Kick-off: two-drawer undercounter refrigerator

Our kitchen and outdoor-bar dealers need a built-in refrigerator that people load from above, without kneeling. It will be a premium model with two drawers, matt black fronts and gold-coloured handles. Plan for 3,000 a year.

**Installation**
- The cutout is 610 wide, 610 deep and 876 mm high. Only the handles may project.
- Cupboards stand tight on both sides. Air can enter and leave only at the front, below the drawers.
- The feet adjust by at least 20 mm. The installer may fix the unit to the floor and to the cupboards.
- Empty mass is 60 kg at most, for two people to lift.

**Use**
- Gross cold space in front of the cooling gear: at least 125 litres.
- Each drawer carries 30 kg and travels at least 350 mm. Bottles 220 mm tall stand on at least 60% of its floor.
- Opening takes 65 N at most, with at least 25 mm of finger room behind the handle.
- Empty and not yet fixed, the unit must not tip with both drawers open. Once fixed, it must not tip with both open and full.

**Cooling and electrics**
- Hold 2 °C inside in a 40 °C ambient. The front faces between and around the drawers stay dry in humid weather.
- 120 V, 60 Hz, at most 110 W running, fused and earthed.
- Splash protection to IP24.
- Refrigerant with a global warming potential below 150.

**Money**
- Factory cost of US$900 a unit, with at most US$150,000 for tooling.

Processes and suppliers are open. Please bring a layout, the reasons for it, and a plain verdict on every line above.

# The design

**What the cutout leaves**

I take a body 606 wide, 589 deep and 864 high. The fronts are flush with the cutout and 12 mm stays free above. Everything now competes for depth and height: insulation, cooling gear, machinery and drawers.

Wall thickness comes first. At 46 mm overall, with a 0.5 shell and a 0.5 liner, 45 mm of foam remains. The mean wall area is about 1.67 m², so at 38 K the walls leak 0.023 × 1.67 × 38 / 0.045 = 32 W. The two doors, with 27 mm of foam over 0.44 m², add 14 W. Gaskets, edges, fan and heater bring my estimate to about 65 W. A 60 mm wall would leak less, but the space in front of the coil cover falls to 124 litres, below the 125 required. At 46 mm it is 142 litres.

The compressor needs 160 mm above the deck, and the floor behind the grille is only 110 mm above the ground. One answer is a flat floor over all the machinery. The lower drawer would then have about 191 mm under the light strip, and a 220 mm bottle would not pass. So I step the floor. It stays low at the front and rises to 205 mm only over the rear niche, where the compressor stands. The lower bin is cut away over the step. Bottles stand on the front 74% of its floor with 279 mm of headroom, and cans go behind. The upper bin has 250 mm throughout.

**Air in and out of one grille**

With no air from the sides or rear, a sheet divider splits the deck. Room air enters the left half of the grille and passes the condenser. A 120 mm fan in the divider drives it over the compressor and out on the right.

Inside, one finned evaporator stands behind a cover with a second fan, which blows through the vents in the upper bin's back and over its rim. The air sinks through vents in both bins and returns. A cold plate in each compartment would save the fan, but it takes a second evaporator and a drain for each plate. Here the fan runs with the compressor off, and meltwater drains to a 0.59 litre tray in the condenser's warm air.

The refrigerant limit rules out R134a, so I use R600a with a 75 W compressor. Compressor, two fans at 1.8 W, two lights at 1.8 W, a 3 W heater and the display make 85 W, or about 90 W with supply losses.

**Drawers that try to tip the cabinet**

The slides are 400 mm long and start 66 mm from the front, so they end at 466. The rails of the coil cover begin at 471.5. A 450 mm slide would end at 516 and run through them. A drawer weighs about 10 kg and carries 30. Slides rated 45 kg a pair would leave only 5 kg, so I pay for the 68 kg class. Their M4 screws pass through the liner into steel backing plates buried in the foam.

I reckon with 320 N in each bin. Fully open, the middle of the load hangs 257 mm in front of the front feet. Two full drawers give 2 × 320 × 0.257 = 164 N m. The leg rows are 430 mm apart, so even if the empty cabinet gave no help, each rear leg would pull up with 190 N. Floor brackets with a fork over each rear foot take this. At 42 mm from leg to screw line the moment is 8 N m, and the 3 mm section through the holes sees 172 MPa, in S355. Two side tabs, screwed to the cupboards, stop the unit from creeping out of the forks.

Unfixed and empty, the feet alone must do it. I put the front pair at 115 mm, close behind the grille. By my estimate 1.7 kg m is then in hand with both drawers out. Feet 100 mm further back would cost 59 × 0.1 = 5.9 kg m, and the cabinet would fall. The price is that the feet show just under the grille.

**Cold steel, warm steel and magnets**

The gaskets hold by magnet, so the shell and the mullion face are ferritic 430. Inside, magnetism is no use and damp is constant, so liner and bins are 304. A PVC breaker parts shell from liner round the opening, and a PVC frame parts the door's cold inner plate from its outer tray. The mullion is a PVC channel with a foam core. Only a 40 mm steel strip faces the room, and a foil heater on its back is meant to keep it above the dew point. Two screws between the gaskets release it.

**How 3,000 a year is made**

The tooling budget decides most of this. A vacuum-formed liner needs a large tool and still needs steel behind the slides. I fold shell, liner and doors from laser-cut sheet instead, with an inside radius of one thickness and open corners. Vented pieces (bins, grille, coil cover) go to the turret punch with standard slots. The panel bracket, at 12,000 a year, earns a blanking die.

Breaker, mullion, door frame and gasket are extrusions sawn to length. Moulds are kept for the trough, drain tray and board box, with 2 mm walls and draft. The handle posts, also 12,000 a year, are zinc die castings, cored from behind and plated. The bars are 25 mm stainless tube. Foam is poured in a jig through plugged ports, and it bonds the cabinet into one stiff box.

Slides, compressor, fans, power supply, fuse, display, lights and feet are bought.

**Assembly**

1. Lace and expand the condenser. Fit it on the base with divider, fan, compressor, lines, drier and the board in its box.
2. Weld the liner, tape on the backing plates and breaker, rivet the shell and leg brackets round it, and foam it.
3. Set the cabinet on the base, rivet it and screw in the legs.
4. Lower in the evaporator with its lines. The suction line joins under the floor with a press coupling, because a flame there would reach foam and plastic. Braze the capillary to the drier, evacuate and charge.
5. Fit cover rails, coil cover, fascia, mullion, slides and bins.
6. Screw on doors, then fronts with handles. Test, then fit drain tray and rear cover.

**Verdicts**

- Cutout: met by the cabinet, missed by its cord. The unit is 608 mm wide over the rivet heads, which leaves 1 mm a side, and 865 high. The floor brackets end 607 mm from the fronts. The cord has only about 15 mm behind its gland to turn in, which is tight. So sharp a bend can break the mains insulation, so the gland must be turned to let the cord out along the back; its place beside the board box has to be worked out.
- Air only at the front: met by layout.
- Feet: met, 25 mm for the 20 asked. In the 876 mm cutout the whole body can rise only about 11 mm.
- Mass: not shown. I estimate about 59 kg by pieces, and 60 is the limit. A 0.8 shell would stand up better to dents, but it weighs 2.3 kg per m² more than the 0.5 I use: 2.2 m² × 2.3 adds 5 kg, and 59 + 5 = 64 is too much. The price of 0.5 is dents, and about 1.3 kg m less in hand against tipping. With only 1 kg to spare on an estimate, the first unit has to be weighed.
- Cold space: met, 142 litres gross against 125. The bins themselves hold about 96.
- Drawer load: met on slide rating, about 40 kg on 68; the bins' floors are still to be tested. Travel: met, 400 mm, over the 350.
- Bottles: met, 74% of the lower floor and all of the upper, where 60% is enough.
- Opening force: missed on my estimate. If the whole gasket lets go at once I estimate up to 75 N, and the slides' closing springs add to it. Weaker magnet strips must bring the pull and the springs together under 65 N; pull tests have to find the grade, and the seal be checked with it.
- Finger room: met, 42 − 12.5 = 29.5 mm, with 25 needed.
- Tipping, empty and full: to be tested. The forks have 3 mm of play over the feet, so a loaded cabinet nods before they catch.
- 2 °C at 40 °C: to be tested. I estimate 96 W of cooling in a 43 °C room against the 65 W.
- Dry front faces: to be tested. Only the mullion is heated; if the shell's rim sweats, it needs a heater too.
- Supply: met on ratings, with about 90 W of the 110 allowed, an earth to base, compressor and shell, and a 5 A slow-blow fuse in the live line on the board. The unit runs on 90 / 120 = 0.75 A, or a little over 1 A at the compressor's power factor. A fuse sized on that alone could blow at a start, for which I reckon with 10 A for less than a second. The 5 A fuse carries twice its rating for longer than that. The true starting current has to be measured on the first unit.
- IP24: to be tested. The board has a lapped hood with sealed leads, and the cord a gland.
- Refrigerant: met with R600a, whose warming potential is about 3 against 150. It is flammable, so the charge and any sparking contacts have to be checked before release.
- Cost and tooling: not costed, so neither the US$900 nor the US$150,000 is shown; parts, labour and tools have to be priced. Folded sheet, sawn extrusions and bought slides serve both.
- Looks: met as drawn, with matt black fronts and gold-coloured handles.
- Loading from above: the bins' rims are 418 and 774 mm high; reaching the lower floor without kneeling has to be tried.
- Outdoor bars: open. The 430 shell and the painted fronts need a corrosion test.

Some compromises are mine. The lower drawer has no air duct of its own and depends on the bin vents staying clear. If it runs warm in the 2 °C test, it must get one. The drawer switches may miss a drawer that is only just ajar. The door spacers are plastic, to keep heat out, and are less stiff than steel.

The model that follows still has the strong magnets and the gland facing the wall. Both hold up its release: the gland could hurt someone, and the magnets break the brief.

design.py (build123d, millimetres) builds the pieces and their assembly, and ends with product, the parts list, where each made piece names the folder of its shop programs. Its other words: bodies: what moves as one, the first standing still; joins: how the copies of a body hold; joints: a tree, each at 0 in the pose drawn; stops: copies that meet at the end of a range; cables: drawn only; order: each copy with the way it comes from, and how far; show: about six seconds of the product at work; stands: false if it is held, hung or bolted down; mounted: what a wall, door or bench holds; comes_out: pulls right out; in_place: wound, tied or threaded where it sits; carries: the load of its use; yearly: how many are made in a year; spec: the ratings, loads, sizes and flows of such a product. Part 1 of 3:

FILE: design.py
"""Two-drawer undercounter refrigerator, 24 inch."""
from itertools import pairwise

from build123d import *


X, Y, Z = Vector(1, 0, 0), Vector(0, 1, 0), Vector(0, 0, 1)
BOTTOM = (Align.CENTER, Align.CENTER, Align.MIN)
TOP = (Align.CENTER, Align.CENTER, Align.MAX)

# Outside
WIDTH, DEPTH, HEIGHT = 606, 589, 864
HALF = WIDTH / 2
FRONT_H, FRONT_GAP = 374, 6
PANEL_D, DOOR_D, GASKET_D = 19, 28, 8
DOOR_Y = PANEL_D + DOOR_D
FACE_Y = DOOR_Y + GASKET_D
FLOOR_Z = HEIGHT - 2 * FRONT_H - FRONT_GAP
MULLION_Z = (FLOOR_Z + HEIGHT) / 2
LOWER_Z, UPPER_Z = FLOOR_Z + FRONT_H / 2, HEIGHT - FRONT_H / 2
GRILLE_Y, GRILLE_T, BASE_Z = 83, 1, 30
SLOT, SLOT_GRID, SLOT_Z = (54, 4.5), (60.5, 10, 9, 4), 55.5
BAR_D, BAR_WALL, BAR_L, BAR_OUT, BAR_Z = 25, 1, 496, 42, FRONT_H / 2 - 66
POST_X, POST_IN, POST_OUT, POST_H, HEAD_D, POST_LEAN = 242, 17, 21, 37, 30, 11
POST_WALL, POST_CORE, POST_BOSS, POST_TAP, POST_DRILL = 2.6, 31, 9, 13, 25

# Cabinet
LINING, SKIN, SHEET, STOUT, PLATE, HEAVY = 0.5, 0.5, 0.8, 1, 1.5, 3
SHELL_T = 0.5  # sides, top and floor
WALL, LAND, LAP, BEAD = 46, 26, 20, 2.5
PORT_D, BLEED_D = 25, 2
NICHE_Y, NICHE_Z = 415, 205
SIDE_X, REAR_Y, DECK_Z, SILL_Z = HALF - SHELL_T, DEPTH - SHELL_T, BASE_Z + PLATE, BASE_Z + 13
INSIDE, LINER_Z, CEILING_Z, BACK_Y = HALF - WALL, FLOOR_Z + WALL, HEIGHT - WALL, DEPTH - WALL
STEP_Y, SHELF_Z = NICHE_Y - WALL, NICHE_Z + WALL
BREAKER_T, BREAKER_W, BREAKER_D, BREAKER_LAP = 3, 30, 26, 12
BREAKER_REBATE = SHELL_T + 0.3  # the breaker laps behind the shell's flange, with play to grow in the warmth
LINER_Y = FACE_Y + BREAKER_D - BREAKER_LAP + 0.2
SPACER, SPACER_HOLE = (10, 2.5, DOOR_D - 2 * SKIN), 10.5
MULLION_L, MULLION_H, MULLION_WALL, MULLION_FACE = 2 * INSIDE - 1, 52, 2, 40
MULLION_D = PLATE + SPACER[2] + MULLION_WALL
HEATER, HEATER_LEAD_X, LEAD_HOLE, LIGHT = (508, 30, 0.5), 215, 6, (400, 12, 8)
FASCIA_Y, FASCIA_H, FASCIA_W, DISPLAY, DISPLAY_X = 58, 30, 500, (90, 20), 120
COVER_X, COVER_Y, RAIL_X = 234, 490, 215
VENT, VENT_PITCH = (50, 7), (54, 11)
RIVET_HOLE, PILOT, M4_HOLE, M4_CLINCH, M6_CLINCH, M4_INSERT = 3.3, 3.2, 4.5, 5.4, 8.7, 6
GROMMET_HOLE, GROMMET_SLOT = 12, 7
LEG_X, LEG_YS = 283, (115, 545)  # the front feet stand close behind the grille, so that the open drawers do not tip it
LEG_H, LEG_PITCH, FOOT_W, FOOT_H, LEG_NUT, LEG_NUT_H = 74, 1.25, 30, 14, 11, 19
LEG_TOPS, BRACKET_W, BRACKET_FOOT, BRACKET_HEAD, BRACKET_PITCH = (FLOOR_Z, NICHE_Z), 50, 37, 55, 16
BETWEEN_LEGS = (LEG_YS[0] + BRACKET_W / 2 + 5, LEG_YS[1] - BRACKET_W / 2 - 5)
FORK_W, FORK_L, FORK_Z, FORK_SLOT, FORK_MOUTH = 42, 30, FOOT_H + 3, 16, 35
SIDE_TAB, SIDE_TAB_AT = (90, 40), (FACE_Y + 26, 700)

# Drawers; the slides are the standard 53 x 12.7 side-mounted size, in the middle of their side space of 12.7 to 13.5
SLIDE_L, SLIDE_T, SLIDE_H, SLIDE_WEB, SLIDE_Y, SLIDE_ZS = 400, 13.1, 53, 1.5, 66, (330, 640)
FIXING_YS, RUNNER_YS = (94, 222, 350, 478), (126, 266, 406)
BACKING_W, BACKING_T, BACKING_L, BACKING_Y = 16, 4, 408, (FIXING_YS[0] + FIXING_YS[-1]) / 2
BIN_X, BIN_Y, BIN_H, BIN_ZS, BIN_RIM = INSIDE - SLIDE_T, 470, 245, (173, 529), 11
RIB_W, RIB_H, RIB_LAP, RIB_YS, BIN_SLOT = 30, 10, 12, (200, 280), 9.5
BIN_STEP = (STEP_Y - 10, SHELF_Z + 10)
NOTCH_YS, NOTCH_W, NOTCH_H, TAB_X, TAB_W = (160, 240, 320), 2.4, 20, 150, 16
DOOR_W, GROOVE, BARB_D = 594, 2, 7
DOOR_FIXINGS = (474, 150, 2, 2)  # close to the bin's sides, where its flanges are stiff, and well within their ends
FRAME_W, FRAME_LAP, FRAME_D, FRAME_T, FRAME_IN = 30, 10, 13, 2, 5
HANGER_T, HANGER_X, HANGER_PAD = 2, DOOR_W / 2 + 2.5, 80
STRIP_W, STRIP_T, STRIP_IN = 9, 3, 6

# Refrigeration; 5/16 and 1/4 inch tubes fit into each other
TUBE, LINE, CAPILLARY = (7.94, 0.75), (6.35, 0.7), (1.8, 0.6)
TUBE_PITCH, LINE_R, SOCKET = 32, 13, 8
FIN_T, FIN_PITCH, FIN_HOLE, PACK = 0.2, 3, 8.1, 219
PACK_X = (PACK + FIN_T) / 2
MOUTH_X = 123
EVAPORATOR, EVAPORATOR_FIN = Vector(0, 517, 400), (44, 128)
CONDENSER, CONDENSER_FIN = Vector(-155, 273, 70), (96, 74)
EVAPORATOR_TUBES, CONDENSER_TUBES = (TUBE_PITCH, TUBE_PITCH, 1, 4), (TUBE_PITCH, TUBE_PITCH, 3, 2)
ACCUMULATOR, ACCUMULATOR_L = Vector(-160, EVAPORATOR.Y, 468), 116
COUPLING, CROSSING_Z, LOOP_X, LOOP_Z, LAGGING_D = Vector(213, EVAPORATOR.Y, 112), 640, 266, 76, 22
PAIR, TAIL_Y, TAIL_Z = 4.1, 575, 135  # the capillary lies PAIR from the middle of the suction line, and leaves it at TAIL_Z
DRIER, DRIER_D, DRIER_L, DRIER_CLIP = Vector(250, 470, CONDENSER.Z - TUBE_PITCH / 2), 16, 80, 26
DISCHARGE = Vector(208, 475, CONDENSER.Z + TUBE_PITCH / 2)
SUCTION = Vector(205, DISCHARGE.Y, 140)
COMPRESSOR, FEET = Vector(110, 495, DECK_Z), (170, 70, 2, 2)
MOUNT_H = 24
SLEEVE, SLEEVE_D, SLEEVE_WALL, SLEEVE_L = Vector(222, EVAPORATOR.Y, NICHE_Z - 4), 40, 2, WALL + 8
HARNESS, HARNESS_D, PLUG_T = Vector(232, EVAPORATOR.Y, 0), 6.2, 20
DRAIN, DRAIN_D, DRAIN_WALL, DRAIN_L = Vector(-80, 517, SHELF_Z), 12, 1.5, 171
TROUGH, TROUGH_FALL, SPOUT_R, SPOUT_L = (390, 51, 22), 2, 4.45, 15
PAN, PAN_PEGS, PAN_AT = (92, 250, 30), (-100, 100), Vector(-84, 457, DECK_Z)
FAN, FAN_T, FAN_HOLES, FAN_HOLE = 120, 25, (105, 105, 2, 2), 4.3  # standard 120 mm frame
INSIDE_FAN, DECK_FAN = Vector(0, COVER_Y + SKIN, 745), Vector(-SKIN / 2, 500, 130)

# Controls
MOULD_T, DRAFT, TUB_R = 2, 3, 7
BOARD, BOARD_T, BOARD_HOLES, BOSS_H, FUSE = (90, 130), 1.6, (78, 118, 2, 2), 8.5, (1.25, 46)
FUSE_HOLDER, FUSE_PINS = (28, 10, 12), [(-10, 46), (12.5, 46)]
HOOD, BOX_EAR, BOX = (106, 146, 40), 61, Vector(-208, 480, DECK_Z)
HOOD_NOTCH, SEAL_Z = 22, 15
BOARD_Z = DECK_Z + MOULD_T + BOSS_H
MODULE, MODULE_AT, MODULE_PINS = (27.2, 52.4, 24), (-24.4, 11.2), [(-14, 34), (-34.8, 34), (-34.8, -11), (-26.8, -11)]
SOCKETS = {"J1": (-14, 57, -7.92), "J2": (22, 57, -7.92), "J3": (8, -57, 2.5), "J4": (-31.5, -57, 2.5), "J5": (-7, -57, 2.5)}  # pin 1 and pitch
GLAND, EARTH, BOND = Vector(-150, REAR_Y - PLATE, 50), Vector(-190, 572, BASE_Z), Vector(-SIDE_X, LEG_YS[1], 130)
BAFFLE_HOLES = [Vector(0, 572, z) for z in (95, 165)]  # mains, low voltage
RAIL_HOLES = [Vector(245, COVER_Y + SKIN + STOUT / 2, z) for z in (MULLION_Z, CEILING_Z - 16)]


def facing(way, points):
    return [Location(Plane(p, z_dir=way)) for p in points]


def both_sides(x, points, way=1):
    """Places (y, z) on the left and on the right, facing out, or in if way is -1."""
    return [place for s in (-1, 1) for place in facing(X * (s * way), [(s * x, y, z) for y, z in points])]


def behind(places, grip):
    """The same places on the far side of what they clamp."""
    return [p * Location((0, 0, -grip), (180, 0, 0)) for p in places]


def grid(pattern):
    return [(p.position.X, p.position.Y) for p in GridLocations(*pattern).local_locations]


# Where the fasteners bear; each list gives both the holes and the copies
TOP_RIVETS = facing(Z, [(x, 91, HEIGHT) for x in (-264, -248, 248, 264)])
FLOOR_RIVETS = both_sides(HALF, [(180, FLOOR_Z - 9), (360, FLOOR_Z - 9), (480, NICHE_Z - 9)])
BRACKET_RIVETS = (both_sides(HALF, [(y + dy, z - 16) for y, z in zip(LEG_YS, LEG_TOPS) for dy in (-BRACKET_PITCH, 0, BRACKET_PITCH)])
                  + facing(-Z, [(s * (HALF - 45), y + dy, z - HEAVY) for y, z in zip(LEG_YS, LEG_TOPS) for s in (-1, 1) for dy in (-BRACKET_PITCH, BRACKET_PITCH)]))
BACK_RIVETS = facing(Y, [(s * (HALF - 11), DEPTH, z) for s in (-1, 1) for z in (240, 540, 840)] + [(x, DEPTH, NICHE_Z + 11) for x in (-100, 100)])
BASE_RIVETS = both_sides(HALF, [(y, BASE_Z + 12) for y in (165, 330, 490)])
BAFFLE_RIVETS = facing(-Z, [(-11, y, BASE_Z) for y in (110, 345, 565)])
DRIER_RIVETS = facing(-Z, [(DRIER.X, DRIER.Y + DRIER_CLIP, BASE_Z)])
CONDENSER_RIVETS = facing(-Z, [(CONDENSER.X + x, CONDENSER.Y + y, BASE_Z) for x, y in grid((PACK + 24, 60, 2, 2))])
EVAPORATOR_RIVETS = facing(-Y, [(x, BACK_Y - SKIN, EVAPORATOR.Z + z) for x, z in grid((PACK + 26, 200, 2, 2))])
MULLION_RIVETS = both_sides(INSIDE - PLATE, [(FACE_Y + MULLION_D + 20, MULLION_Z + z) for z in (-13, 13)], -1)
END_RIVETS = facing(Y, [(x, FACE_Y + MULLION_D + PLATE, MULLION_Z + z) for x, z in grid((2 * INSIDE - 38, 26, 2, 2))])
MULLION_SCREWS = facing(-Y, [(x, FACE_Y, MULLION_Z) for x in (-140, 140)])  # between the two gaskets
FASCIA_RIVETS = facing(-Z, [(x, FASCIA_Y + 38, CEILING_Z - SKIN) for x in (-220, 0, 220)])
SLIDE_SCREWS = both_sides(INSIDE - SLIDE_WEB, [(y, z) for z in SLIDE_ZS for y in FIXING_YS[:3]], -1)
RAIL_SCREWS = both_sides(INSIDE - STOUT, [(FIXING_YS[3], z) for z in SLIDE_ZS], -1)
COVER_SCREWS = facing(-Y, [(s * (COVER_X - 10), COVER_Y, z) for s in (-1, 1) for z in (290, 530, 770)])
BIN_SCREWS = [p for z in SLIDE_ZS for p in both_sides(BIN_X - SHEET, [(y, z) for y in RUNNER_YS], -1)]
GRILLE_SCREWS = facing(-Y, [(x, GRILLE_Y, 76) for x in (-287, 287)])
REAR_SCREWS = facing(Y, [(s * (HALF - 32), REAR_Y + SKIN, z) for s in (-1, 1) for z in (85, 185)])
FAN_SCREWS = facing(-Y, [(x, COVER_Y, INSIDE_FAN.Z + z) for x, z in grid(FAN_HOLES)]) + facing(X, [(SKIN / 2, DECK_FAN.Y + y, DECK_FAN.Z + z) for y, z in grid(FAN_HOLES)])
MOUNTS = facing(Z, [COMPRESSOR + p for p in grid(FEET)])
BOX_EARS = facing(Z, [BOX + X * s * BOX_EAR for s in (-1, 1)])
BOARD_SCREWS = facing(Z, [(BOX.X + x, BOX.Y + y, BOARD_Z + BOARD_T) for x, y in grid(BOARD_HOLES)])
LEGS = facing(Z, [(s * LEG_X, y, 0) for y in LEG_YS for s in (-1, 1)])
# Cabinet and doors are foamed lying down: the resin goes in by the ports, and the air leaves by the bleed holes
CABINET_PORTS = facing(Y, [(s * 266, DEPTH, 450) for s in (-1, 1)])
CABINET_BLEEDS = facing(Y, [(x, DEPTH, z) for x in (-270, 0, 270) for z in (NICHE_Z + 30, HEIGHT - 15)])
DOOR_PORTS, DOOR_BLEEDS = facing(-Y, [(0, PANEL_D, 0)]), facing(-Y, [(x, PANEL_D, z) for x, z in grid((DOOR_W - 24, FRONT_H - 24, 2, 2))])
# On a drawer front, from the middle of its face
FRONTS = [Pos(0, 0, LOWER_Z), Pos(0, 0, UPPER_Z)]
DOOR_NUTS = facing(-Y, [(x, PANEL_D, z) for x, z in grid(DOOR_FIXINGS)])
DOOR_SCREWS = behind(DOOR_NUTS, DOOR_D + SHEET)
PANEL_SCREWS = both_sides(HANGER_X, [(PANEL_D + 10, z) for z in (-BAR_Z, BAR_Z)])
POST_SCREWS = facing(Y, [(s * POST_X, SHEET + HANGER_T, BAR_Z) for s in (-1, 1)])

DISCHARGE_LINE = [DISCHARGE - X * SOCKET, (245, DISCHARGE.Y, DISCHARGE.Z), (245, CONDENSER.Y + TUBE_PITCH, DISCHARGE.Z), CONDENSER + (MOUTH_X - SOCKET, TUBE_PITCH, TUBE_PITCH / 2)]
LIQUID_START = CONDENSER + (MOUTH_X - SOCKET, -TUBE_PITCH, -TUBE_PITCH / 2)
LIQUID_LINE = [LIQUID_START, (DRIER.X, LIQUID_START.Y, DRIER.Z), DRIER + Y * SOCKET]
# The evaporator fills from below and lets out at the top; its vapour then cools the capillary all the way down
INLET, OUTLET = (EVAPORATOR + (-MOUTH_X, 0, s * 1.5 * TUBE_PITCH) for s in (-1, 1))
CROSSING = [Vector(x, COUPLING.Y, CROSSING_Z) for x in (ACCUMULATOR.X, COUPLING.X)]
SUCTION_LINE = [ACCUMULATOR + Z * (ACCUMULATOR_L - SOCKET), *CROSSING, COUPLING + Z * 0.5]
SUCTION_LOOP = [COUPLING - Z * 0.5, (COUPLING.X, COUPLING.Y, LOOP_Z), (LOOP_X, COUPLING.Y, LOOP_Z), (LOOP_X, SUCTION.Y, LOOP_Z), (LOOP_X, SUCTION.Y, SUCTION.Z), SUCTION - X * SOCKET]
CAPILLARY_LINE = [INLET, (ACCUMULATOR.X - 20, INLET.Y, INLET.Z), CROSSING[0] + (-20, 0, PAIR), CROSSING[1] + (PAIR, 0, PAIR), (COUPLING.X + PAIR, COUPLING.Y, TAIL_Z),
                  (DRIER.X, COUPLING.Y, TAIL_Z), (DRIER.X, TAIL_Y, TAIL_Z), (DRIER.X, TAIL_Y, DRIER.Z), DRIER + Y * (DRIER_L - SOCKET)]


# Features

def block(x, y, z):
    """A box between two values on each axis."""
    return Solid.make_box(x[1] - x[0], y[1] - y[0], z[1] - z[0], Plane((x[0], y[0], z[0])))


def fold(axis, path, t, start, end, hem=0):
    """Sheet t thick, left of a path of square corners and bent to an inside radius t, from start to end along the axis; hem 1 or -1 doubles its last edge back to the left or right."""
    path = [Vector(p) for p in path]
    ways = [(b - a).normalized() for a, b in pairwise(path)]
    with BuildPart() as sheet:
        with BuildSketch(Plane.YZ if axis == X else Plane.XZ if axis == Y else Plane.XY):
            with BuildLine():
                tips = []
                for side in (0, t):
                    at = path[0] + Z.cross(ways[0]) * side
                    for corner, (u, v) in zip(path[1:], pairwise(ways)):
                        corner, r = corner + Z.cross(u + v) * side, 2 * t - side if u.cross(v).Z > 0 else t + side
                        Line(at, corner - u * r)
                        TangentArc(corner - u * r, at := corner + v * r, tangent=u)
                    u = ways[-1]
                    Line(at, at := path[-1] + Z.cross(u) * side - u * (2 * t * abs(hem)))
                    if hem:
                        TangentArc(at, at := at + Z.cross(u) * (2 * (2 * t - side if hem > 0 else -t - side)), tangent=u)
                        Line(at, at := at - u * (4 * t))
                    tips.append(at)
                Line(*tips)
                Line(path[0], path[0] + Z.cross(ways[0]) * t)
            make_face()
        extrude(amount=end - start, dir=axis)
    return sheet.part.translate(axis * start)


def tray(width, height, depth, t):
    """A face on the XZ plane with four rims toward +Y, closed at the corners."""
    w, h, bend = width / 2, height / 2, 2 * t
    with BuildPart() as part:
        add(fold(Z, [(-w, depth), (-w, 0), (w, 0), (w, depth)], t, bend - h, h - bend))
        add(fold(X, [(depth, h), (0, h), (0, -h), (depth, -h)], t, bend - w, w - bend))
        for z in (-h, h - t):
            add(block((-w, w), (bend, depth), (z, z + t)))
        for x in (-w, w - t):
            add(block((x, x + t), (bend, depth), (t + 0.2 - h, h - t - 0.2)))
    return part.part


def holes(places, d, depth=4):
    with Locations(places):
        Hole(d / 2, depth)


def vents(plane, pattern, size=VENT):
    """Punches for a grid of slots."""
    with BuildPart() as punches:
        with BuildSketch(plane):
            with GridLocations(*pattern):
                SlotOverall(*size)
        extrude(amount=3, both=True)
    return punches.part


def keyholes(points, normal, way):
    """Punches for grommet holes, each open to the edge that lies that way, so that the leads go in with their plugs on."""
    with BuildPart() as punches:
        with BuildSketch(*[Plane(p, way, normal) for p in points]):
            Circle(GROMMET_HOLE / 2)
            Rectangle(40, GROMMET_SLOT, align=(Align.MIN, Align.CENTER))
        extrude(amount=3, both=True)
    return punches.part


def mitred(length, outline, voids=()):
    """A length of frame along X; the section is (depth, outward), and the length is measured at outward = 0."""
    with BuildPart() as part:
        with BuildSketch(Plane.YZ):
            Polygon(*outline, align=None)
            for void in voids:
                Polygon(*void, align=None, mode=Mode.SUBTRACT)
        extrude(amount=length, both=True)
        for s in (-1, 1):
            split(bisect_by=Plane((s * length / 2, 0, 0), z_dir=(-s, 0, 1)))
    return part.part


def tube(d, wall, length):
    with BuildPart() as part:
        Cylinder(d / 2, length, align=BOTTOM)
        Hole(d / 2 - wall)
    return part.part


def swept(path, size):
    with BuildPart() as part:
        with BuildSketch(Plane(path @ 0, z_dir=path % 0)):
            Circle(size[0] / 2)
            Circle(size[0] / 2 - size[1], mode=Mode.SUBTRACT)
        sweep(path=path)
    return part.part


def pipe(corners, size=LINE):
    with BuildLine() as path:
        FilletPolyline(corners, radius=LINE_R)
    return swept(path.wire(), size)


def u_bend(leg, size):
    """Two legs that end on the YZ plane, and the bend toward -X."""
    r = TUBE_PITCH / 2
    with BuildLine(Plane.XZ) as path:
        Line((0, r), (-leg, r))
        ThreePointArc((-leg, r), (-leg - r, 0), (-leg, -r))
        Line((-leg, -r), (0, -r))
    return swept(path.wire(), size)


def tub(length, width, height, inset=0):
    """A drafted solid with its rim on top, or the room a wall within it."""
    with BuildPart() as part:
        with BuildSketch(Plane.XY.offset(height)):
            RectangleRounded(length - 2 * inset, width - 2 * inset, TUB_R - inset)
        extrude(amount=inset - height, taper=DRAFT)
        fillet(part.edges().group_by(Axis.Z)[0], MOULD_T + 1 - inset)
    return part.part


# Shell: sides and top are riveted from three sheets, as a brake cannot close one deep wrapper

def make_right_side():
    with BuildPart() as side:
        add(fold(Z, [(HALF - LAND, FACE_Y), (HALF, FACE_Y), (HALF, NICHE_Y)], SHELL_T, FLOOR_Z, HEIGHT - LAND - 0.2))
        add(fold(Z, [(HALF, GRILLE_Y + GRILLE_T), (HALF, REAR_Y), (HALF - LAP, REAR_Y)], SHELL_T, BASE_Z, HEIGHT - 3 * SHELL_T))
        add(fold(Y, [(HALF, FLOOR_Z), (HALF, HEIGHT - SHELL_T), (HALF - 64, HEIGHT - SHELL_T)], SHELL_T, FACE_Y + 2 * SHELL_T, REAR_Y - 2 * SHELL_T))
        holes(TOP_RIVETS + FLOOR_RIVETS + BACK_RIVETS + BASE_RIVETS + BRACKET_RIVETS, RIVET_HOLE)
    return side.part


def make_left_side():
    return mirror(make_right_side(), Plane.YZ)


def make_top():
    with BuildPart() as top:
        add(fold(X, [(DEPTH, NICHE_Z), (DEPTH, HEIGHT), (FACE_Y, HEIGHT), (FACE_Y, HEIGHT - LAND)], SHELL_T, -HALF, HALF))
        holes(TOP_RIVETS + BACK_RIVETS, RIVET_HOLE)
        holes(CABINET_PORTS, PORT_D)
        holes(CABINET_BLEEDS, BLEED_D)
    return top.part


def make_side_tab():  # the installer screws it to the next cupboard, with the upper drawer out
    with BuildPart() as tab:
        with BuildSketch(Plane.YZ):
            RectangleRounded(*SIDE_TAB, 4)
            with Locations((8 - SIDE_TAB[0] / 2, 0)), GridLocations(0, 20, 1, 2):
                Circle(2.5, mode=Mode.SUBTRACT)
        extrude(amount=SHEET / 2, both=True)
    return tab.part

def make_floor():
    w = SIDE_X
    path = [(FACE_Y, FLOOR_Z + LAND), (FACE_Y, FLOOR_Z), (NICHE_Y, FLOOR_Z), (NICHE_Y, NICHE_Z), (REAR_Y, NICHE_Z), (REAR_Y, NICHE_Z + LAP)]
    with BuildPart() as floor:
        add(fold(X, path, SHELL_T, LAND + 0.2 - HALF, HALF - LAND - 0.2))
        add(fold(X, [(FACE_Y + 2 * SHELL_T, FLOOR_Z), *path[2:4], (REAR_Y - 2 * SHELL_T, NICHE_Z)], SHELL_T, 2 * SHELL_T - w, w - 2 * SHELL_T))
        for z, start, end in (FLOOR_Z, BETWEEN_LEGS[0], NICHE_Y - 30), (NICHE_Z, NICHE_Y + 30, BETWEEN_LEGS[1]):
            add(fold(Y, [(w, z - 18), (w, z + SHELL_T), (-w, z + SHELL_T), (-w, z - 18)], SHELL_T, start, end))
        holes(FLOOR_RIVETS + BACK_RIVETS + BRACKET_RIVETS, RIVET_HOLE)
        holes([SLEEVE], SLEEVE_D + 0.4, WALL)
        holes([DRAIN], DRAIN_D + 0.4, 2 * WALL)
    return floor.part


# Liner and insulation

LINER = [(LINER_Y, CEILING_Z), (BACK_Y, CEILING_Z), (BACK_Y, SHELF_Z), (STEP_Y, SHELF_Z), (STEP_Y, LINER_Z), (LINER_Y, LINER_Z)]


def make_liner():
    with BuildPart() as liner:
        add(fold(X, LINER, LINING, LINING - INSIDE, INSIDE - LINING))
        holes(EVAPORATOR_RIVETS + FASCIA_RIVETS, RIVET_HOLE)
        holes([SLEEVE], SLEEVE_D + 0.4, SLEEVE_L)
        holes([DRAIN], DRAIN_D + 0.4)
    return liner.part


def make_right_liner():
    x, out, start = INSIDE + LINING, 2 * LINING, FACE_Y + BREAKER_D + 2
    with BuildPart() as side:
        add(block((INSIDE, x), (LINER_Y, STEP_Y), (LINER_Z, CEILING_Z)))
        add(fold(Z, [(x, STEP_Y), (x, BACK_Y + out), (x - 15, BACK_Y + out)], LINING, SHELF_Z, CEILING_Z))
        add(fold(Y, [(x, SHELF_Z), (x, CEILING_Z + out), (x - 15, CEILING_Z + out)], LINING, start, BACK_Y))
        for z, y0, y1 in (LINER_Z, start, STEP_Y), (SHELF_Z, STEP_Y + 3, BACK_Y):
            add(fold(Y, [(x - 15, z - out), (x, z - out), (x, CEILING_Z)], LINING, y0, y1))
        add(fold(Z, [(x, start), (x, STEP_Y + out), (x - 15, STEP_Y + out)], LINING, LINER_Z, SHELF_Z - 17))
        holes(SLIDE_SCREWS + RAIL_SCREWS, 5)
        holes(MULLION_RIVETS, RIVET_HOLE)
    return side.part


def make_left_liner():
    return mirror(make_right_liner(), Plane.YZ)


BREAKER = [(0, 0), (BREAKER_D - BREAKER_LAP, 0), (BREAKER_D - BREAKER_LAP, LINING), (BREAKER_D, LINING), (BREAKER_D, BREAKER_T), (BREAKER_T, BREAKER_T),
           (BREAKER_T, BREAKER_W), (BREAKER_REBATE, BREAKER_W), (BREAKER_REBATE, WALL - LAND - 0.4), (0, WALL - LAND - 0.4)]
OPENING = (2 * INSIDE, CEILING_Z - LINER_Z)


def make_cross_breaker():
    return mitred(OPENING[0], BREAKER)


def make_upright_breaker():
    return mitred(OPENING[1], BREAKER)


def make_backing_plate():
    with BuildPart() as plate:
        Box(BACKING_T, BACKING_L, BACKING_W)
        holes(facing(X, [(0, y - BACKING_Y, 0) for y in FIXING_YS]), 4)
    return plate.part


def foam_room():
    """What the liner, the breaker and the backing plates take up."""
    with BuildPart() as room:
        for out, y, z in ((LINING, BACK_Y + LINING, SHELF_Z), (LINING, STEP_Y + LINING, LINER_Z),
                          (BREAKER_T, FACE_Y + BREAKER_D, LINER_Z), (BREAKER_W, FACE_Y + BREAKER_T, LINER_Z)):
            add(block((-INSIDE - out, INSIDE + out), (FACE_Y, y), (z - out, CEILING_Z + out)))
        with Locations([(0, BACKING_Y - 1, z) for z in SLIDE_ZS]):
            Box(2 * (INSIDE + LINING + BACKING_T), BACKING_L + 2, BACKING_W)
    return room.part


def make_cabinet_foam():
    with BuildPart() as foam:
        add(block((-SIDE_X, SIDE_X), (FACE_Y + SHELL_T, REAR_Y), (FLOOR_Z + SHELL_T, HEIGHT - SHELL_T)))
        add([block((-HALF, HALF), (NICHE_Y - SHELL_T, DEPTH), (0, NICHE_Z + SHELL_T)), foam_room()], mode=Mode.SUBTRACT)
        holes([SLEEVE], SLEEVE_D + 0.1, SLEEVE_L)
        holes([DRAIN], DRAIN_D + 0.1, WALL)
    return foam.part


def make_sleeve():
    return tube(SLEEVE_D, SLEEVE_WALL, SLEEVE_L)


# The mullion is a plastic channel round a foam core; only a heated steel strip, which the gaskets cover to its edges, faces the room
# The strip is screwed on through two spacers, and comes off forward with its heater
MULLION_FOAM = (MULLION_L - 2, MULLION_D - 2 * MULLION_WALL - PLATE, MULLION_H - 2 * MULLION_WALL)
MULLION_HALF = [(MULLION_D, MULLION_H / 2), (0, MULLION_H / 2), (0, MULLION_FACE / 2 + 0.2), (PLATE, MULLION_FACE / 2 + 0.2), (PLATE, HEATER[1] / 2 + 1),
                (PLATE + MULLION_WALL, HEATER[1] / 2 + 1), (PLATE + MULLION_WALL, MULLION_FOAM[2] / 2), (MULLION_D - MULLION_WALL, MULLION_FOAM[2] / 2)]
MULLION = MULLION_HALF + [(y, -z) for y, z in MULLION_HALF[::-1]]
MULLION_AT = Pos(0, FACE_Y, MULLION_Z)


def on_mullion(places):
    return [MULLION_AT.inverse() * p for p in places]


def make_mullion():
    with BuildPart() as mullion:
        with BuildSketch(Plane.YZ):
            Polygon(*MULLION, align=None)
        extrude(amount=MULLION_L / 2, both=True)
        holes(on_mullion(END_RIVETS), RIVET_HOLE)
        holes(on_mullion(MULLION_SCREWS), M4_HOLE, MULLION_D)
        holes(facing(Y, [(HEATER_LEAD_X, MULLION_D, 0)]), LEAD_HOLE)
    return mullion.part


def make_mullion_foam():
    with BuildPart() as foam:
        Box(*MULLION_FOAM, align=(Align.CENTER, Align.MIN, Align.CENTER))
        holes(facing(Y, [(HEATER_LEAD_X, 0, 0)]), LEAD_HOLE, MULLION_D)
        holes(on_mullion(MULLION_SCREWS), SPACER_HOLE, MULLION_D)
    return foam.part


def make_mullion_face():
    with BuildPart() as strip:
        Box(MULLION_L, PLATE, MULLION_FACE, align=(Align.CENTER, Align.MIN, Align.CENTER))
        holes(on_mullion(MULLION_SCREWS), 5)
    return strip.part


def make_mullion_bracket():
    with BuildPart() as bracket:
        add(fold(Z, [(INSIDE - 30, MULLION_D), (INSIDE, MULLION_D), (INSIDE, MULLION_D + 30)], PLATE, -22, 22))
        holes(on_mullion(MULLION_RIVETS + END_RIVETS), RIVET_HOLE + 0.5)
    return bracket.part


def make_fascia():
    z = CEILING_Z - FASCIA_H
    with BuildPart() as fascia:
        add(fold(X, [(FASCIA_Y + 46, CEILING_Z), (FASCIA_Y, CEILING_Z), (FASCIA_Y, z), (FASCIA_Y + LAP, z)], SKIN, -FASCIA_W / 2, FASCIA_W / 2, hem=1))
        holes(FASCIA_RIVETS, RIVET_HOLE)
        with Locations((DISPLAY_X, FASCIA_Y, z + FASCIA_H / 2)):
            Box(DISPLAY[0], 4, DISPLAY[1], mode=Mode.SUBTRACT)
    return fascia.part


def cover_rail():
    y = COVER_Y + SKIN + STOUT
    with BuildPart() as rail:
        add(fold(Z, [(INSIDE, y - LAP), (INSIDE, y), (RAIL_X, y)], STOUT, SHELF_Z + 3, CEILING_Z - 3))
        holes(RAIL_SCREWS, M4_HOLE)
        holes(COVER_SCREWS, PILOT)
    return rail.part


def make_left_cover_rail():
    return mirror(cover_rail(), Plane.YZ)


def make_right_cover_rail():
    with BuildPart() as rail:
        add(cover_rail())
        add(keyholes(RAIL_HOLES, Y, -X), mode=Mode.SUBTRACT)
    return rail.part


def make_coil_cover():  # narrower than the room between the slides: it tilts out over the mullion, with its fan
    with BuildPart() as cover:
        y = COVER_Y + SKIN
        add(fold(X, [(y - 12, SHELF_Z + 2), (y, SHELF_Z + 2), (y, CEILING_Z - 2), (y - 12, CEILING_Z - 2)], SKIN, -COVER_X, COVER_X))
        add(vents(Plane.XZ.offset(-y).shift_origin((0, y, 306)), (*VENT_PITCH, 4, 5)), mode=Mode.SUBTRACT)
        add(vents(Plane.XZ.offset(-y).shift_origin(INSIDE_FAN), (*VENT_PITCH, 2, 8)), mode=Mode.SUBTRACT)
        holes(FAN_SCREWS[:4], M4_HOLE)
        holes(COVER_SCREWS, 6)
    return cover.part


# Base

def make_grille():
    with BuildPart() as grille:
        with BuildSketch(Plane.XZ.offset(-GRILLE_Y)) as face:
            with Locations((0, BASE_Z)):
                Rectangle(WIDTH, FLOOR_Z - BASE_Z - 3, align=(Align.CENTER, Align.MIN))
            fillet(face.vertices().group_by(Axis.Y)[0], 4)
            with Locations((0, SLOT_Z)), GridLocations(*SLOT_GRID):
                SlotOverall(*SLOT, mode=Mode.SUBTRACT)
            with Locations([(p.position.X, p.position.Z + 3) for p in GRILLE_SCREWS]):
                SlotOverall(11, M4_HOLE, rotation=90, mode=Mode.SUBTRACT)
        extrude(amount=-GRILLE_T)
        add(fold(X, [(GRILLE_Y + 14, FLOOR_Z - 1), (GRILLE_Y, FLOOR_Z - 1), (GRILLE_Y, FLOOR_Z - 10)], GRILLE_T, BRACKET_HEAD + 5 - HALF, HALF - BRACKET_HEAD - 5))  # stiffening lip
    return grille.part


def make_base():
    w, y = SIDE_X, GRILLE_Y + GRILLE_T
    with BuildPart() as base:
        add(block((2 * PLATE - w, w - 2 * PLATE), (y + 2 * PLATE, REAR_Y - 2 * PLATE), (BASE_Z, DECK_Z)))
        add(fold(Y, [(-w, BASE_Z + LAP), (-w, BASE_Z), (w, BASE_Z), (w, BASE_Z + LAP)], PLATE, *BETWEEN_LEGS))
        add(fold(X, [(NICHE_Y, BASE_Z), (REAR_Y, BASE_Z), (REAR_Y, SILL_Z)], PLATE, LAP + 1 - HALF, HALF - LAP - 1))  # compressor and pan lift out over this sill
        add(block((LAP + 1 - HALF, GLAND.X + 16), (REAR_Y - PLATE, REAR_Y), (SILL_Z, GLAND.Z + 18)))
        for ear in GRILLE_SCREWS:
            add(fold(X, [(y, 90), (y, BASE_Z), (NICHE_Y, BASE_Z)], PLATE, ear.position.X - 10, ear.position.X + 10))
        for ear in REAR_SCREWS[1::2]:
            add(block((ear.position.X - 11, ear.position.X + 11), (REAR_Y - PLATE, REAR_Y), (SILL_Z, ear.position.Z + 10)))
        holes(REAR_SCREWS, PILOT)
        holes(BASE_RIVETS + BAFFLE_RIVETS + CONDENSER_RIVETS + DRIER_RIVETS, RIVET_HOLE)
        holes(LEGS, LEG_NUT, DECK_Z + 1)
        holes([EARTH], 4)
        holes([PAN_AT + Y * y for y in PAN_PEGS], 6)
        holes(facing(Y, [GLAND]), 16.2)
        holes(GRILLE_SCREWS + BOX_EARS, M4_CLINCH)
        holes(MOUNTS, M6_CLINCH)
    return base.part


def leg_bracket(n):  # carries the foamed cabinet on a leg
    x, y, z = SIDE_X, LEG_YS[n], LEG_TOPS[n]
    with BuildPart() as bracket:
        add(fold(Y, [(x - BRACKET_FOOT, DECK_Z), (x, DECK_Z), (x, z), (x - BRACKET_HEAD, z)], HEAVY, y - BRACKET_W / 2, y + BRACKET_W / 2))
        holes(BRACKET_RIVETS, RIVET_HOLE + 0.2)  # with room for the coat
        holes([(LEG_X, y, DECK_Z)], LEG_NUT + 0.5)
        if n:
            holes(facing(X, [(x, y, BOND.Z)]), 4)  # the left one takes the earth stud of the shell
    return bracket.part


def make_front_leg_bracket():
    return leg_bracket(0)


def make_rear_leg_bracket():
    return leg_bracket(1)


def make_baffle():  # keeps intake and exhaust apart
    x = -SKIN / 2
    with BuildPart() as baffle:
        add(fold(Y, [(-LAP, DECK_Z), (-x, DECK_Z), (-x, FLOOR_Z - 3)], SKIN, GRILLE_Y + 2, REAR_Y - 4))
        add(block((x, -x), (GRILLE_Y + 16, NICHE_Y + 1), (FLOOR_Z - 3, FLOOR_Z - 1)))
        add(block((x, -x), (NICHE_Y + 1, REAR_Y - 1), (SILL_Z + 2, NICHE_Z - 1)))
        holes(BAFFLE_RIVETS, RIVET_HOLE + 0.2)
        holes(FAN_SCREWS[4:], M4_HOLE)
        holes(facing(X, [DECK_FAN]), FAN - 4)
        holes(facing(X, [(0, p.Y, p.Z) for p in (DISCHARGE_LINE[-1], LIQUID_START)]), 12)
        add(keyholes(BAFFLE_HOLES, X, Y), mode=Mode.SUBTRACT)
    return baffle.part


def make_rear_cover():
    with BuildPart() as cover:
        add(block((-HALF, HALF), (REAR_Y, REAR_Y + SKIN), (BASE_Z + 3, NICHE_Z - 1)))
        add(block((GLAND.X - 13, GLAND.X + 13), (REAR_Y, DEPTH), (BASE_Z, GLAND.Z + 13)), mode=Mode.SUBTRACT)
        holes(REAR_SCREWS, 5)
    return cover.part


def make_anti_tip_bracket():  # its V leads a rear leg in, and its fork reaches over the foot
    half = [(FORK_MOUTH / 2, -FORK_L), (FORK_SLOT / 2, 16 - FORK_L), (FORK_SLOT / 2, 10)]
    with BuildPart() as bracket:
        add(fold(X, [(-FORK_L, FORK_Z), (22, FORK_Z), (22, 0), (62, 0)], HEAVY, -FORK_W / 2, FORK_W / 2))
        with BuildSketch(Plane.XY.offset(FORK_Z)):
            Polygon(*half, *[(-x, y) for x, y in half[::-1]], align=None)
        extrude(amount=HEAVY, mode=Mode.SUBTRACT)
        holes([(-10, 42), (10, 42)], 5.5)
    return bracket.part


# Drawer fronts

def make_front_panel():
    with BuildPart() as panel:
        add(tray(WIDTH, FRONT_H, PANEL_D, SHEET))
        holes(POST_SCREWS, 5.5)
    return panel.part


def make_panel_bracket():  # the same at both ends, to serve left and right
    reach, spine = BAR_Z + HANGER_PAD / 2, HANGER_X - 14
    with BuildPart() as bracket:
        add(fold(Z, [(spine, SHEET), (HANGER_X, SHEET), (HANGER_X, PANEL_D + 19)], HANGER_T, -reach, reach))
        for z in (-reach, reach - HANGER_PAD):
            add(block((POST_X - 18, spine), (SHEET, SHEET + HANGER_T), (z, z + HANGER_PAD)))
        holes(facing(Y, [(POST_X, 0, z) for z in (-BAR_Z, BAR_Z)]), 5.5)
        holes(PANEL_SCREWS, 5)
    return bracket.part


def post_form(inset):
    """The outside of a handle post, or what lies a wall within it."""
    with BuildPart() as form:
        with BuildSketch(Plane.YZ):
            r, foot = HEAD_D / 2 - inset, POST_H / 2 - inset
            with BuildLine():
                lean = 5
                arc = CenterArc((0, BAR_OUT), r, lean, 180 - 2 * lean)
                Polyline(arc @ 1, (-foot, 0), (foot, 0), arc @ 0)
            make_face()
        extrude(amount=2 * POST_OUT, both=True)
        split(bisect_by=Plane((inset - POST_IN, 0, 0), z_dir=X.rotate(Axis.Y, 1.5)))
        split(bisect_by=Plane((POST_OUT - inset, 0, 0), z_dir=-X.rotate(Axis.Y, -POST_LEAN)))
        end = form.faces().sort_by(Axis.X)[-1]
        fillet(end.edges().sort_by(Axis.Z)[1:], 4.5 - inset)
    return form.part


def post_socket():
    """The room for the end of the bar."""
    with BuildPart() as socket:
        with Locations(Plane((-POST_IN - 10, 0, BAR_OUT), z_dir=X)):
            Cone(BAR_D / 2 + 0.65, BAR_D / 2 - 0.1, 43, align=BOTTOM)
        split(bisect_by=Plane((POST_OUT - 4, 0, 0), z_dir=-X.rotate(Axis.Y, -POST_LEAN)))
        fillet(socket.faces().sort_by(Axis.X)[-1].edges(), 0.5)
    return socket.part


def post_pocket():
    """The cored room under a post, round its screw boss."""
    with BuildPart() as pocket:
        add(post_form(POST_WALL))
        split(bisect_by=Plane.XY.offset(POST_CORE), keep=Keep.BOTTOM)
        holes(facing(X, [(0, 0, BAR_OUT)]), HEAD_D + 1, 2 * POST_OUT)
        Cone(POST_BOSS / 2, POST_BOSS / 2 + 0.7, POST_CORE, align=BOTTOM, mode=Mode.SUBTRACT)
        fillet([e for e in pocket.edges() if e.bounding_box().min.Z > POST_CORE - 6 or e.bounding_box().max.X < -10 and e.center().Z > 1], 0.5)
    return pocket.part


def post_casting():
    with BuildPart() as post:
        add(post_form(0))
        add([post_socket(), post_pocket()], mode=Mode.SUBTRACT)
    return post.part


def make_handle_post():
    with BuildPart() as post:
        add(post_casting())
        Hole(2.5, POST_TAP)
        Hole(2.1, POST_DRILL)
    return post.part


def make_handle_bar():
    return tube(BAR_D, BAR_WALL, BAR_L)


# Doors and bins; the rims are hemmed, and the other cut edges are brushed by hand

def make_door_tray():
    with BuildPart() as door:
        with Locations((0, PANEL_D, 0)):
            add(tray(DOOR_W, FRONT_H, DOOR_D, SKIN))
        holes(DOOR_NUTS, 5)
        holes(PANEL_SCREWS, M4_INSERT)
        holes(DOOR_PORTS, PORT_D)
        holes(DOOR_BLEEDS, BLEED_D)
    return door.part


# A plastic frame parts the cold plate from the tray; its groove takes the gasket, and is shut against the foam
BARB = -SKIN - GROOVE

DOOR_FRAME = [(0, BARB), (0, -FRAME_W), (-SKIN, -FRAME_W), (-SKIN, -FRAME_W - FRAME_LAP), (-FRAME_T, -FRAME_W - FRAME_LAP), (-FRAME_T, -FRAME_IN),
              (-FRAME_D, -FRAME_IN), (-FRAME_D, -SKIN), (1.5 - FRAME_D, -SKIN), (1.5 - FRAME_D, BARB - 1), (-BARB_D, BARB - 1), (-BARB_D, BARB)]


def make_cross_door_frame():
    return mitred(DOOR_W, DOOR_FRAME)


def make_upright_door_frame():
    return mitred(FRONT_H, DOOR_FRAME)


def make_door_plate():
    with BuildPart() as plate:
        with BuildSketch(Plane.XZ.offset(-DOOR_Y)):
            Rectangle(DOOR_W - 2 * FRAME_W - 1, FRONT_H - 2 * FRAME_W - 1)
        extrude(amount=SKIN)
        holes(DOOR_SCREWS, 5)
    return plate.part


def make_door_foam():
    with BuildPart() as foam:
        for inset, short in (SKIN, FRAME_D), (FRAME_IN, FRAME_T), (FRAME_W + FRAME_LAP, SKIN):
            with BuildSketch(Plane.XZ.offset(-PANEL_D - SKIN)):
                Rectangle(DOOR_W - 2 * inset, FRONT_H - 2 * inset)
            extrude(amount=SKIN + short - DOOR_D)
        with Locations([(p.position.X, PANEL_D, p.position.Z) for p in PANEL_SCREWS]):
            Box(36, 32, 9, mode=Mode.SUBTRACT)  # the panel nuts stand here
        holes(DOOR_NUTS, SPACER[0] + 0.1, DOOR_D)
    return foam.part


def make_door_spacer():
    return tube(*SPACER)


# A barbed dart, a bellows, the chamber of the magnet, and two lips, which cabinet and door each press back by LIP
LIP, STRIP_Y = 0.5, GASKET_D - 0.5 - STRIP_T
GASKET = [(-BARB_D - 4, -0.8), (-BARB_D, -SKIN), (0.8, -SKIN), (0.8, -3.5), (2.6, -1), (4.8, -5.5), (GASKET_D, -5.5), (GASKET_D, -15.5),
          (GASKET_D + LIP, -19), (GASKET_D + LIP - 0.5, -19.2), (7.3, -15.5), (4.8, -15.5), (2.6, -20), (0.8, -17.5), (0, -20), (-LIP, -19.8), (0, -17), (0, BARB),
          (-BARB_D, BARB), (-BARB_D, BARB - 0.8), (-BARB_D - 4, -1.8)]
GASKET_VOIDS = [[(0.8, -4.4), (2.5, -2), (4, -5.1), (4, -15.9), (2.5, -19), (0.8, -16.6)],
                [(STRIP_Y, -STRIP_IN), (STRIP_Y + STRIP_T, -STRIP_IN), (STRIP_Y + STRIP_T, -STRIP_IN - STRIP_W), (STRIP_Y, -STRIP_IN - STRIP_W)]]


def make_cross_gasket():
    return mitred(DOOR_W, GASKET, GASKET_VOIDS)


def make_upright_gasket():
    return mitred(FRONT_H, GASKET, GASKET_VOIDS)


def make_bin(level):
    """Floor and sides; the lower bin, level 0, is cut away over the step of the liner."""
    z, top, start = BIN_ZS[level], BIN_ZS[level] + BIN_H, DOOR_Y + 2 * SHEET
    end, rise = (BIN_Y, z + 20) if level else BIN_STEP
    with BuildPart() as body:
        add(fold(Y, [(0, z), (BIN_X, z), (BIN_X, top - 20)], SHEET, start, end))
        add(fold(Y, [(BIN_X, rise), (BIN_X, top - SHEET), (BIN_X + BIN_RIM, top - SHEET)], SHEET, start, BIN_Y, hem=-1))
        add(fold(Z, [(BIN_X - 26, DOOR_Y), (BIN_X, DOOR_Y), (BIN_X, end)], SHEET, z + 30, top - 8))
        add(fold(X, [(DOOR_Y, z + 25), (DOOR_Y, z), (end, z)], SHEET, 0, BIN_X - 3))
        for height, columns in (top - 45, 6), (z + 35, 4):
            add(vents(Plane.YZ.offset(BIN_X).shift_origin((BIN_X, 90 + columns * VENT_PITCH[0] / 2, height)), (*VENT_PITCH, columns, 2)), mode=Mode.SUBTRACT)
        with Locations([(BIN_X, y, top) for y in NOTCH_YS]):
            Box(3 * BIN_RIM, NOTCH_W, 2 * NOTCH_H, mode=Mode.SUBTRACT)
        with Locations([(TAB_X, y, z) for y in NOTCH_YS]):
            Box(TAB_W + 4, NOTCH_W, 4, mode=Mode.SUBTRACT)
        with BuildSketch(Plane.YZ.offset(BIN_X)):  # slots, to set the drawer so that its gasket lands before the slides end
            with Locations([(y, SLIDE_ZS[level]) for y in RUNNER_YS]):
                SlotOverall(BIN_SLOT, M4_HOLE)
        extrude(amount=-SHEET, mode=Mode.SUBTRACT)
        mirror(about=Plane.YZ)
        holes([FRONTS[level] * p for p in DOOR_SCREWS], M4_HOLE)
    return body.part


def make_lower_bin():
    return make_bin(0)


def make_upper_bin():
    return make_bin(1)


def make_bin_rib():
    w, z = RIB_W / 2, SHEET - RIB_H
    with BuildPart() as rib:
        add(fold(X, [(w + RIB_LAP, 0), (w, 0), (w, z), (-w, z), (-w, 0), (-w - RIB_LAP, 0)], SHEET, 2 - BIN_X, BIN_X - 2))
    return rib.part


def make_bin_back(level):
    z, top, w = BIN_ZS[level] + SHEET, BIN_ZS[level] + BIN_H, BIN_X - SHEET
    y, rise = (BIN_Y, z) if level else BIN_STEP
    step = [] if level else [(y, rise), (BIN_Y, rise)]
    with BuildPart() as back:
        add(fold(X, [(y - 15, z), (y, z), *step, (BIN_Y, top - SHEET), (BIN_Y + BIN_RIM, top - SHEET)], SKIN, 2 * SKIN - w, w - 2 * SKIN, hem=-1))
        add(fold(Z, [(w, BIN_Y - 15), (w, BIN_Y), (-w, BIN_Y), (-w, BIN_Y - 15)], SKIN, rise + 20, top - 15))
        add(vents(Plane.XZ.offset(-BIN_Y).shift_origin((0, BIN_Y, top - 55)), (*VENT_PITCH, 5, 6)), mode=Mode.SUBTRACT)
    return back.part


def make_lower_bin_back():
    return make_bin_back(0)


def make_upper_bin_back():
    return make_bin_back(1)


def make_divider():
    w, top = BIN_X - 2, BIN_H - SHEET
    with BuildPart() as divider:
        add(fold(X, [(STOUT / 2, 0), (STOUT / 2, top - STOUT), (14, top - STOUT)], STOUT, -w, w, hem=-1))
        with BuildSketch(Plane.XZ):
            with Locations((0, top - NOTCH_H + 1)):
                RectangleRounded(2 * (BIN_X + 7), NOTCH_H - 6, 2, align=(Align.CENTER, Align.MIN))
            with Locations((-TAB_X, 0), (TAB_X, 0)):
                RectangleRounded(TAB_W, 8, 2)
        extrude(amount=STOUT / 2, both=True)
    return divider.part


# Refrigeration

def fin_pack(size, tubes, room):
    """Fins stacked along X; their flanges close two sides of each gap, and their collars sheathe the tubes from fin to fin."""
    places = facing(X, [(0, *p) for p in grid(tubes)])
    with BuildPart() as gap:
        Box(FIN_PITCH - FIN_T, *room)
        holes(places, FIN_HOLE + 2 * FIN_T)
    with BuildPart() as pack:
        Box(PACK + FIN_T, *size)
        with GridLocations(FIN_PITCH, 0, PACK // FIN_PITCH, 1):
            add(gap.part, mode=Mode.SUBTRACT)
        holes(places, FIN_HOLE, PACK)
    return pack.part


def make_evaporator_fins():
    return fin_pack(EVAPORATOR_FIN, EVAPORATOR_TUBES, (EVAPORATOR_FIN[0] - 2 * FIN_T, EVAPORATOR_FIN[1]))


def make_condenser_fins():
    return fin_pack(CONDENSER_FIN, CONDENSER_TUBES, (CONDENSER_FIN[0], CONDENSER_FIN[1] - 2 * FIN_T))


def make_evaporator_plate():
    y = BACK_Y - EVAPORATOR.Y
    with BuildPart() as plate:
        add(fold(Z, [(PACK_X + 22, y), (PACK_X, y), (PACK_X, 0.5 - y)], SKIN, -120, 120))
        holes(facing(X, [(PACK_X, *p) for p in grid(EVAPORATOR_TUBES)]), FIN_HOLE)
        holes([Pos(-EVAPORATOR) * p for p in EVAPORATOR_RIVETS], RIVET_HOLE)
    return plate.part


def make_condenser_plate():
    y, z, wing = CONDENSER_FIN[0] / 2 + 2, DECK_Z - CONDENSER.Z, PACK_X + 34
    with BuildPart() as plate:
        add(fold(Z, [(wing, y), (PACK_X, y), (PACK_X, -y), (wing, -y)], SKIN, z + 2 * SKIN, CONDENSER_FIN[1] / 2))
        add(fold(Y, [(PACK_X, 0), (PACK_X, z), (PACK_X + 22, z)], SKIN, 4 - y, y - 4))
        holes(facing(X, [(PACK_X, *p) for p in grid(CONDENSER_TUBES)]), FIN_HOLE)
        holes([Pos(-CONDENSER) * p for p in CONDENSER_RIVETS], RIVET_HOLE)
    return plate.part


HAIRPIN_LEG, RETURN_LEG = 2 * MOUTH_X - 5, 13


def make_hairpin():  # laced through the fins at its stock size, then expanded into the collars
    with BuildPart() as hairpin:
        add(u_bend(HAIRPIN_LEG, TUBE))
        with Locations(facing(X, [(-MOUTH_X, 0, s * TUBE_PITCH / 2) for s in (-1, 1)])):
            Cylinder(FIN_HOLE / 2, PACK + 4)
            Cylinder(FIN_HOLE / 2 - TUBE[1] + 0.02, PACK + 4, mode=Mode.SUBTRACT)
    return hairpin.part


def make_return_bend():
    return u_bend(RETURN_LEG, LINE)


def make_discharge_line():
    return pipe(DISCHARGE_LINE)


def make_liquid_line():
    return pipe(LIQUID_LINE)


def make_suction_line():
    return pipe(SUCTION_LINE)


def make_suction_loop():  # lets the compressor shake on its grommets
    return pipe(SUCTION_LOOP)


def make_capillary():
    return pipe(CAPILLARY_LINE, CAPILLARY)


def make_drain_tube():
    return tube(DRAIN_D, DRAIN_WALL, DRAIN_L)


def trough_form(inset):
    """The outside of the trough, or the room in it; the floor falls to the origin."""
    with BuildPart() as form:
        with Locations((-DRAIN.X, 0)):
            add(tub(*TROUGH, inset))
        for s in (-1, 1):
            split(bisect_by=Plane((0, 0, inset), z_dir=Z.rotate(Axis.Y, s * TROUGH_FALL)))
    return form.part


def trough_room():
    with BuildPart() as room:
        add(trough_form(MOULD_T))
        with Locations((0, 0, -SPOUT_L)):
            Cone(SPOUT_R - 1.6, SPOUT_R - 1.3, SPOUT_L + 3, align=BOTTOM)
    return room.part


def make_trough():
    with BuildPart() as trough:
        add(trough_form(0))
        with BuildSketch():
            with Locations([(-DRAIN.X + s * (TROUGH[0] / 2 - 15), 0) for s in (-1, 1)]):
                Rectangle(1.3, TROUGH[1] - 10)
        extrude(amount=12, taper=-0.6)
        with Locations((0, 0, -SPOUT_L)):
            Cone(SPOUT_R - 0.2, SPOUT_R, SPOUT_L + 1, align=BOTTOM)
        add(trough_room(), mode=Mode.SUBTRACT)
    return trough.part


def make_drain_pan():  # stands on two pegs in the warm air behind the condenser
    with BuildPart() as pan:
        add(tub(*PAN))
        add(tub(*PAN, MOULD_T), mode=Mode.SUBTRACT)
        with Locations([(0, y) for y in PAN_PEGS]):
            Cone(1.6, 2, 3, align=TOP)
    return pan.part


# Controls

def ears():
    with BuildPart() as lugs:
        with BuildSketch():
            SlotCenterToCenter(2 * BOX_EAR, 14)
        extrude(amount=MOULD_T)
        holes([(-BOX_EAR, 0), (BOX_EAR, 0)], M4_HOLE)
    return lugs.part


def make_board_tray():
    with BuildPart() as part:
        with BuildSketch():
            RectangleRounded(HOOD[0] + 2, HOOD[1] + 2, 7)
        extrude(amount=MOULD_T)
        add(ears())
        with BuildSketch(Plane.XY.offset(MOULD_T)):
            RectangleRounded(HOOD[0] - 2 * MOULD_T - 1, HOOD[1] - 2 * MOULD_T - 1, 4.5)
            RectangleRounded(HOOD[0] - 2 * MOULD_T - 4, HOOD[1] - 2 * MOULD_T - 4, 3, mode=Mode.SUBTRACT)
        extrude(amount=3)
        with Locations((0, 0, MOULD_T)), GridLocations(*BOARD_HOLES):
            Cone(3.2, 3, BOSS_H, align=BOTTOM)
        holes([(*p, MOULD_T + BOSS_H) for p in grid(BOARD_HOLES)], 2.3, BOSS_H)
    return part.part


def make_board_hood():
    """Drawn on its back; cables leave by a seal in a notch at each end."""
    with BuildPart() as hood:
        add(tub(*HOOD))
        with Locations((0, 0, HOOD[2] - MOULD_T)):
            add(ears())
        add(tub(*HOOD, MOULD_T), mode=Mode.SUBTRACT)
        with BuildSketch(Plane.XZ):
            Polygon((-11, HOOD[2] - HOOD_NOTCH), (11, HOOD[2] - HOOD_NOTCH), (13, HOOD[2]), (-13, HOOD[2]), align=None)
        extrude(amount=HOOD[1], both=True, mode=Mode.SUBTRACT)
    return hood.part
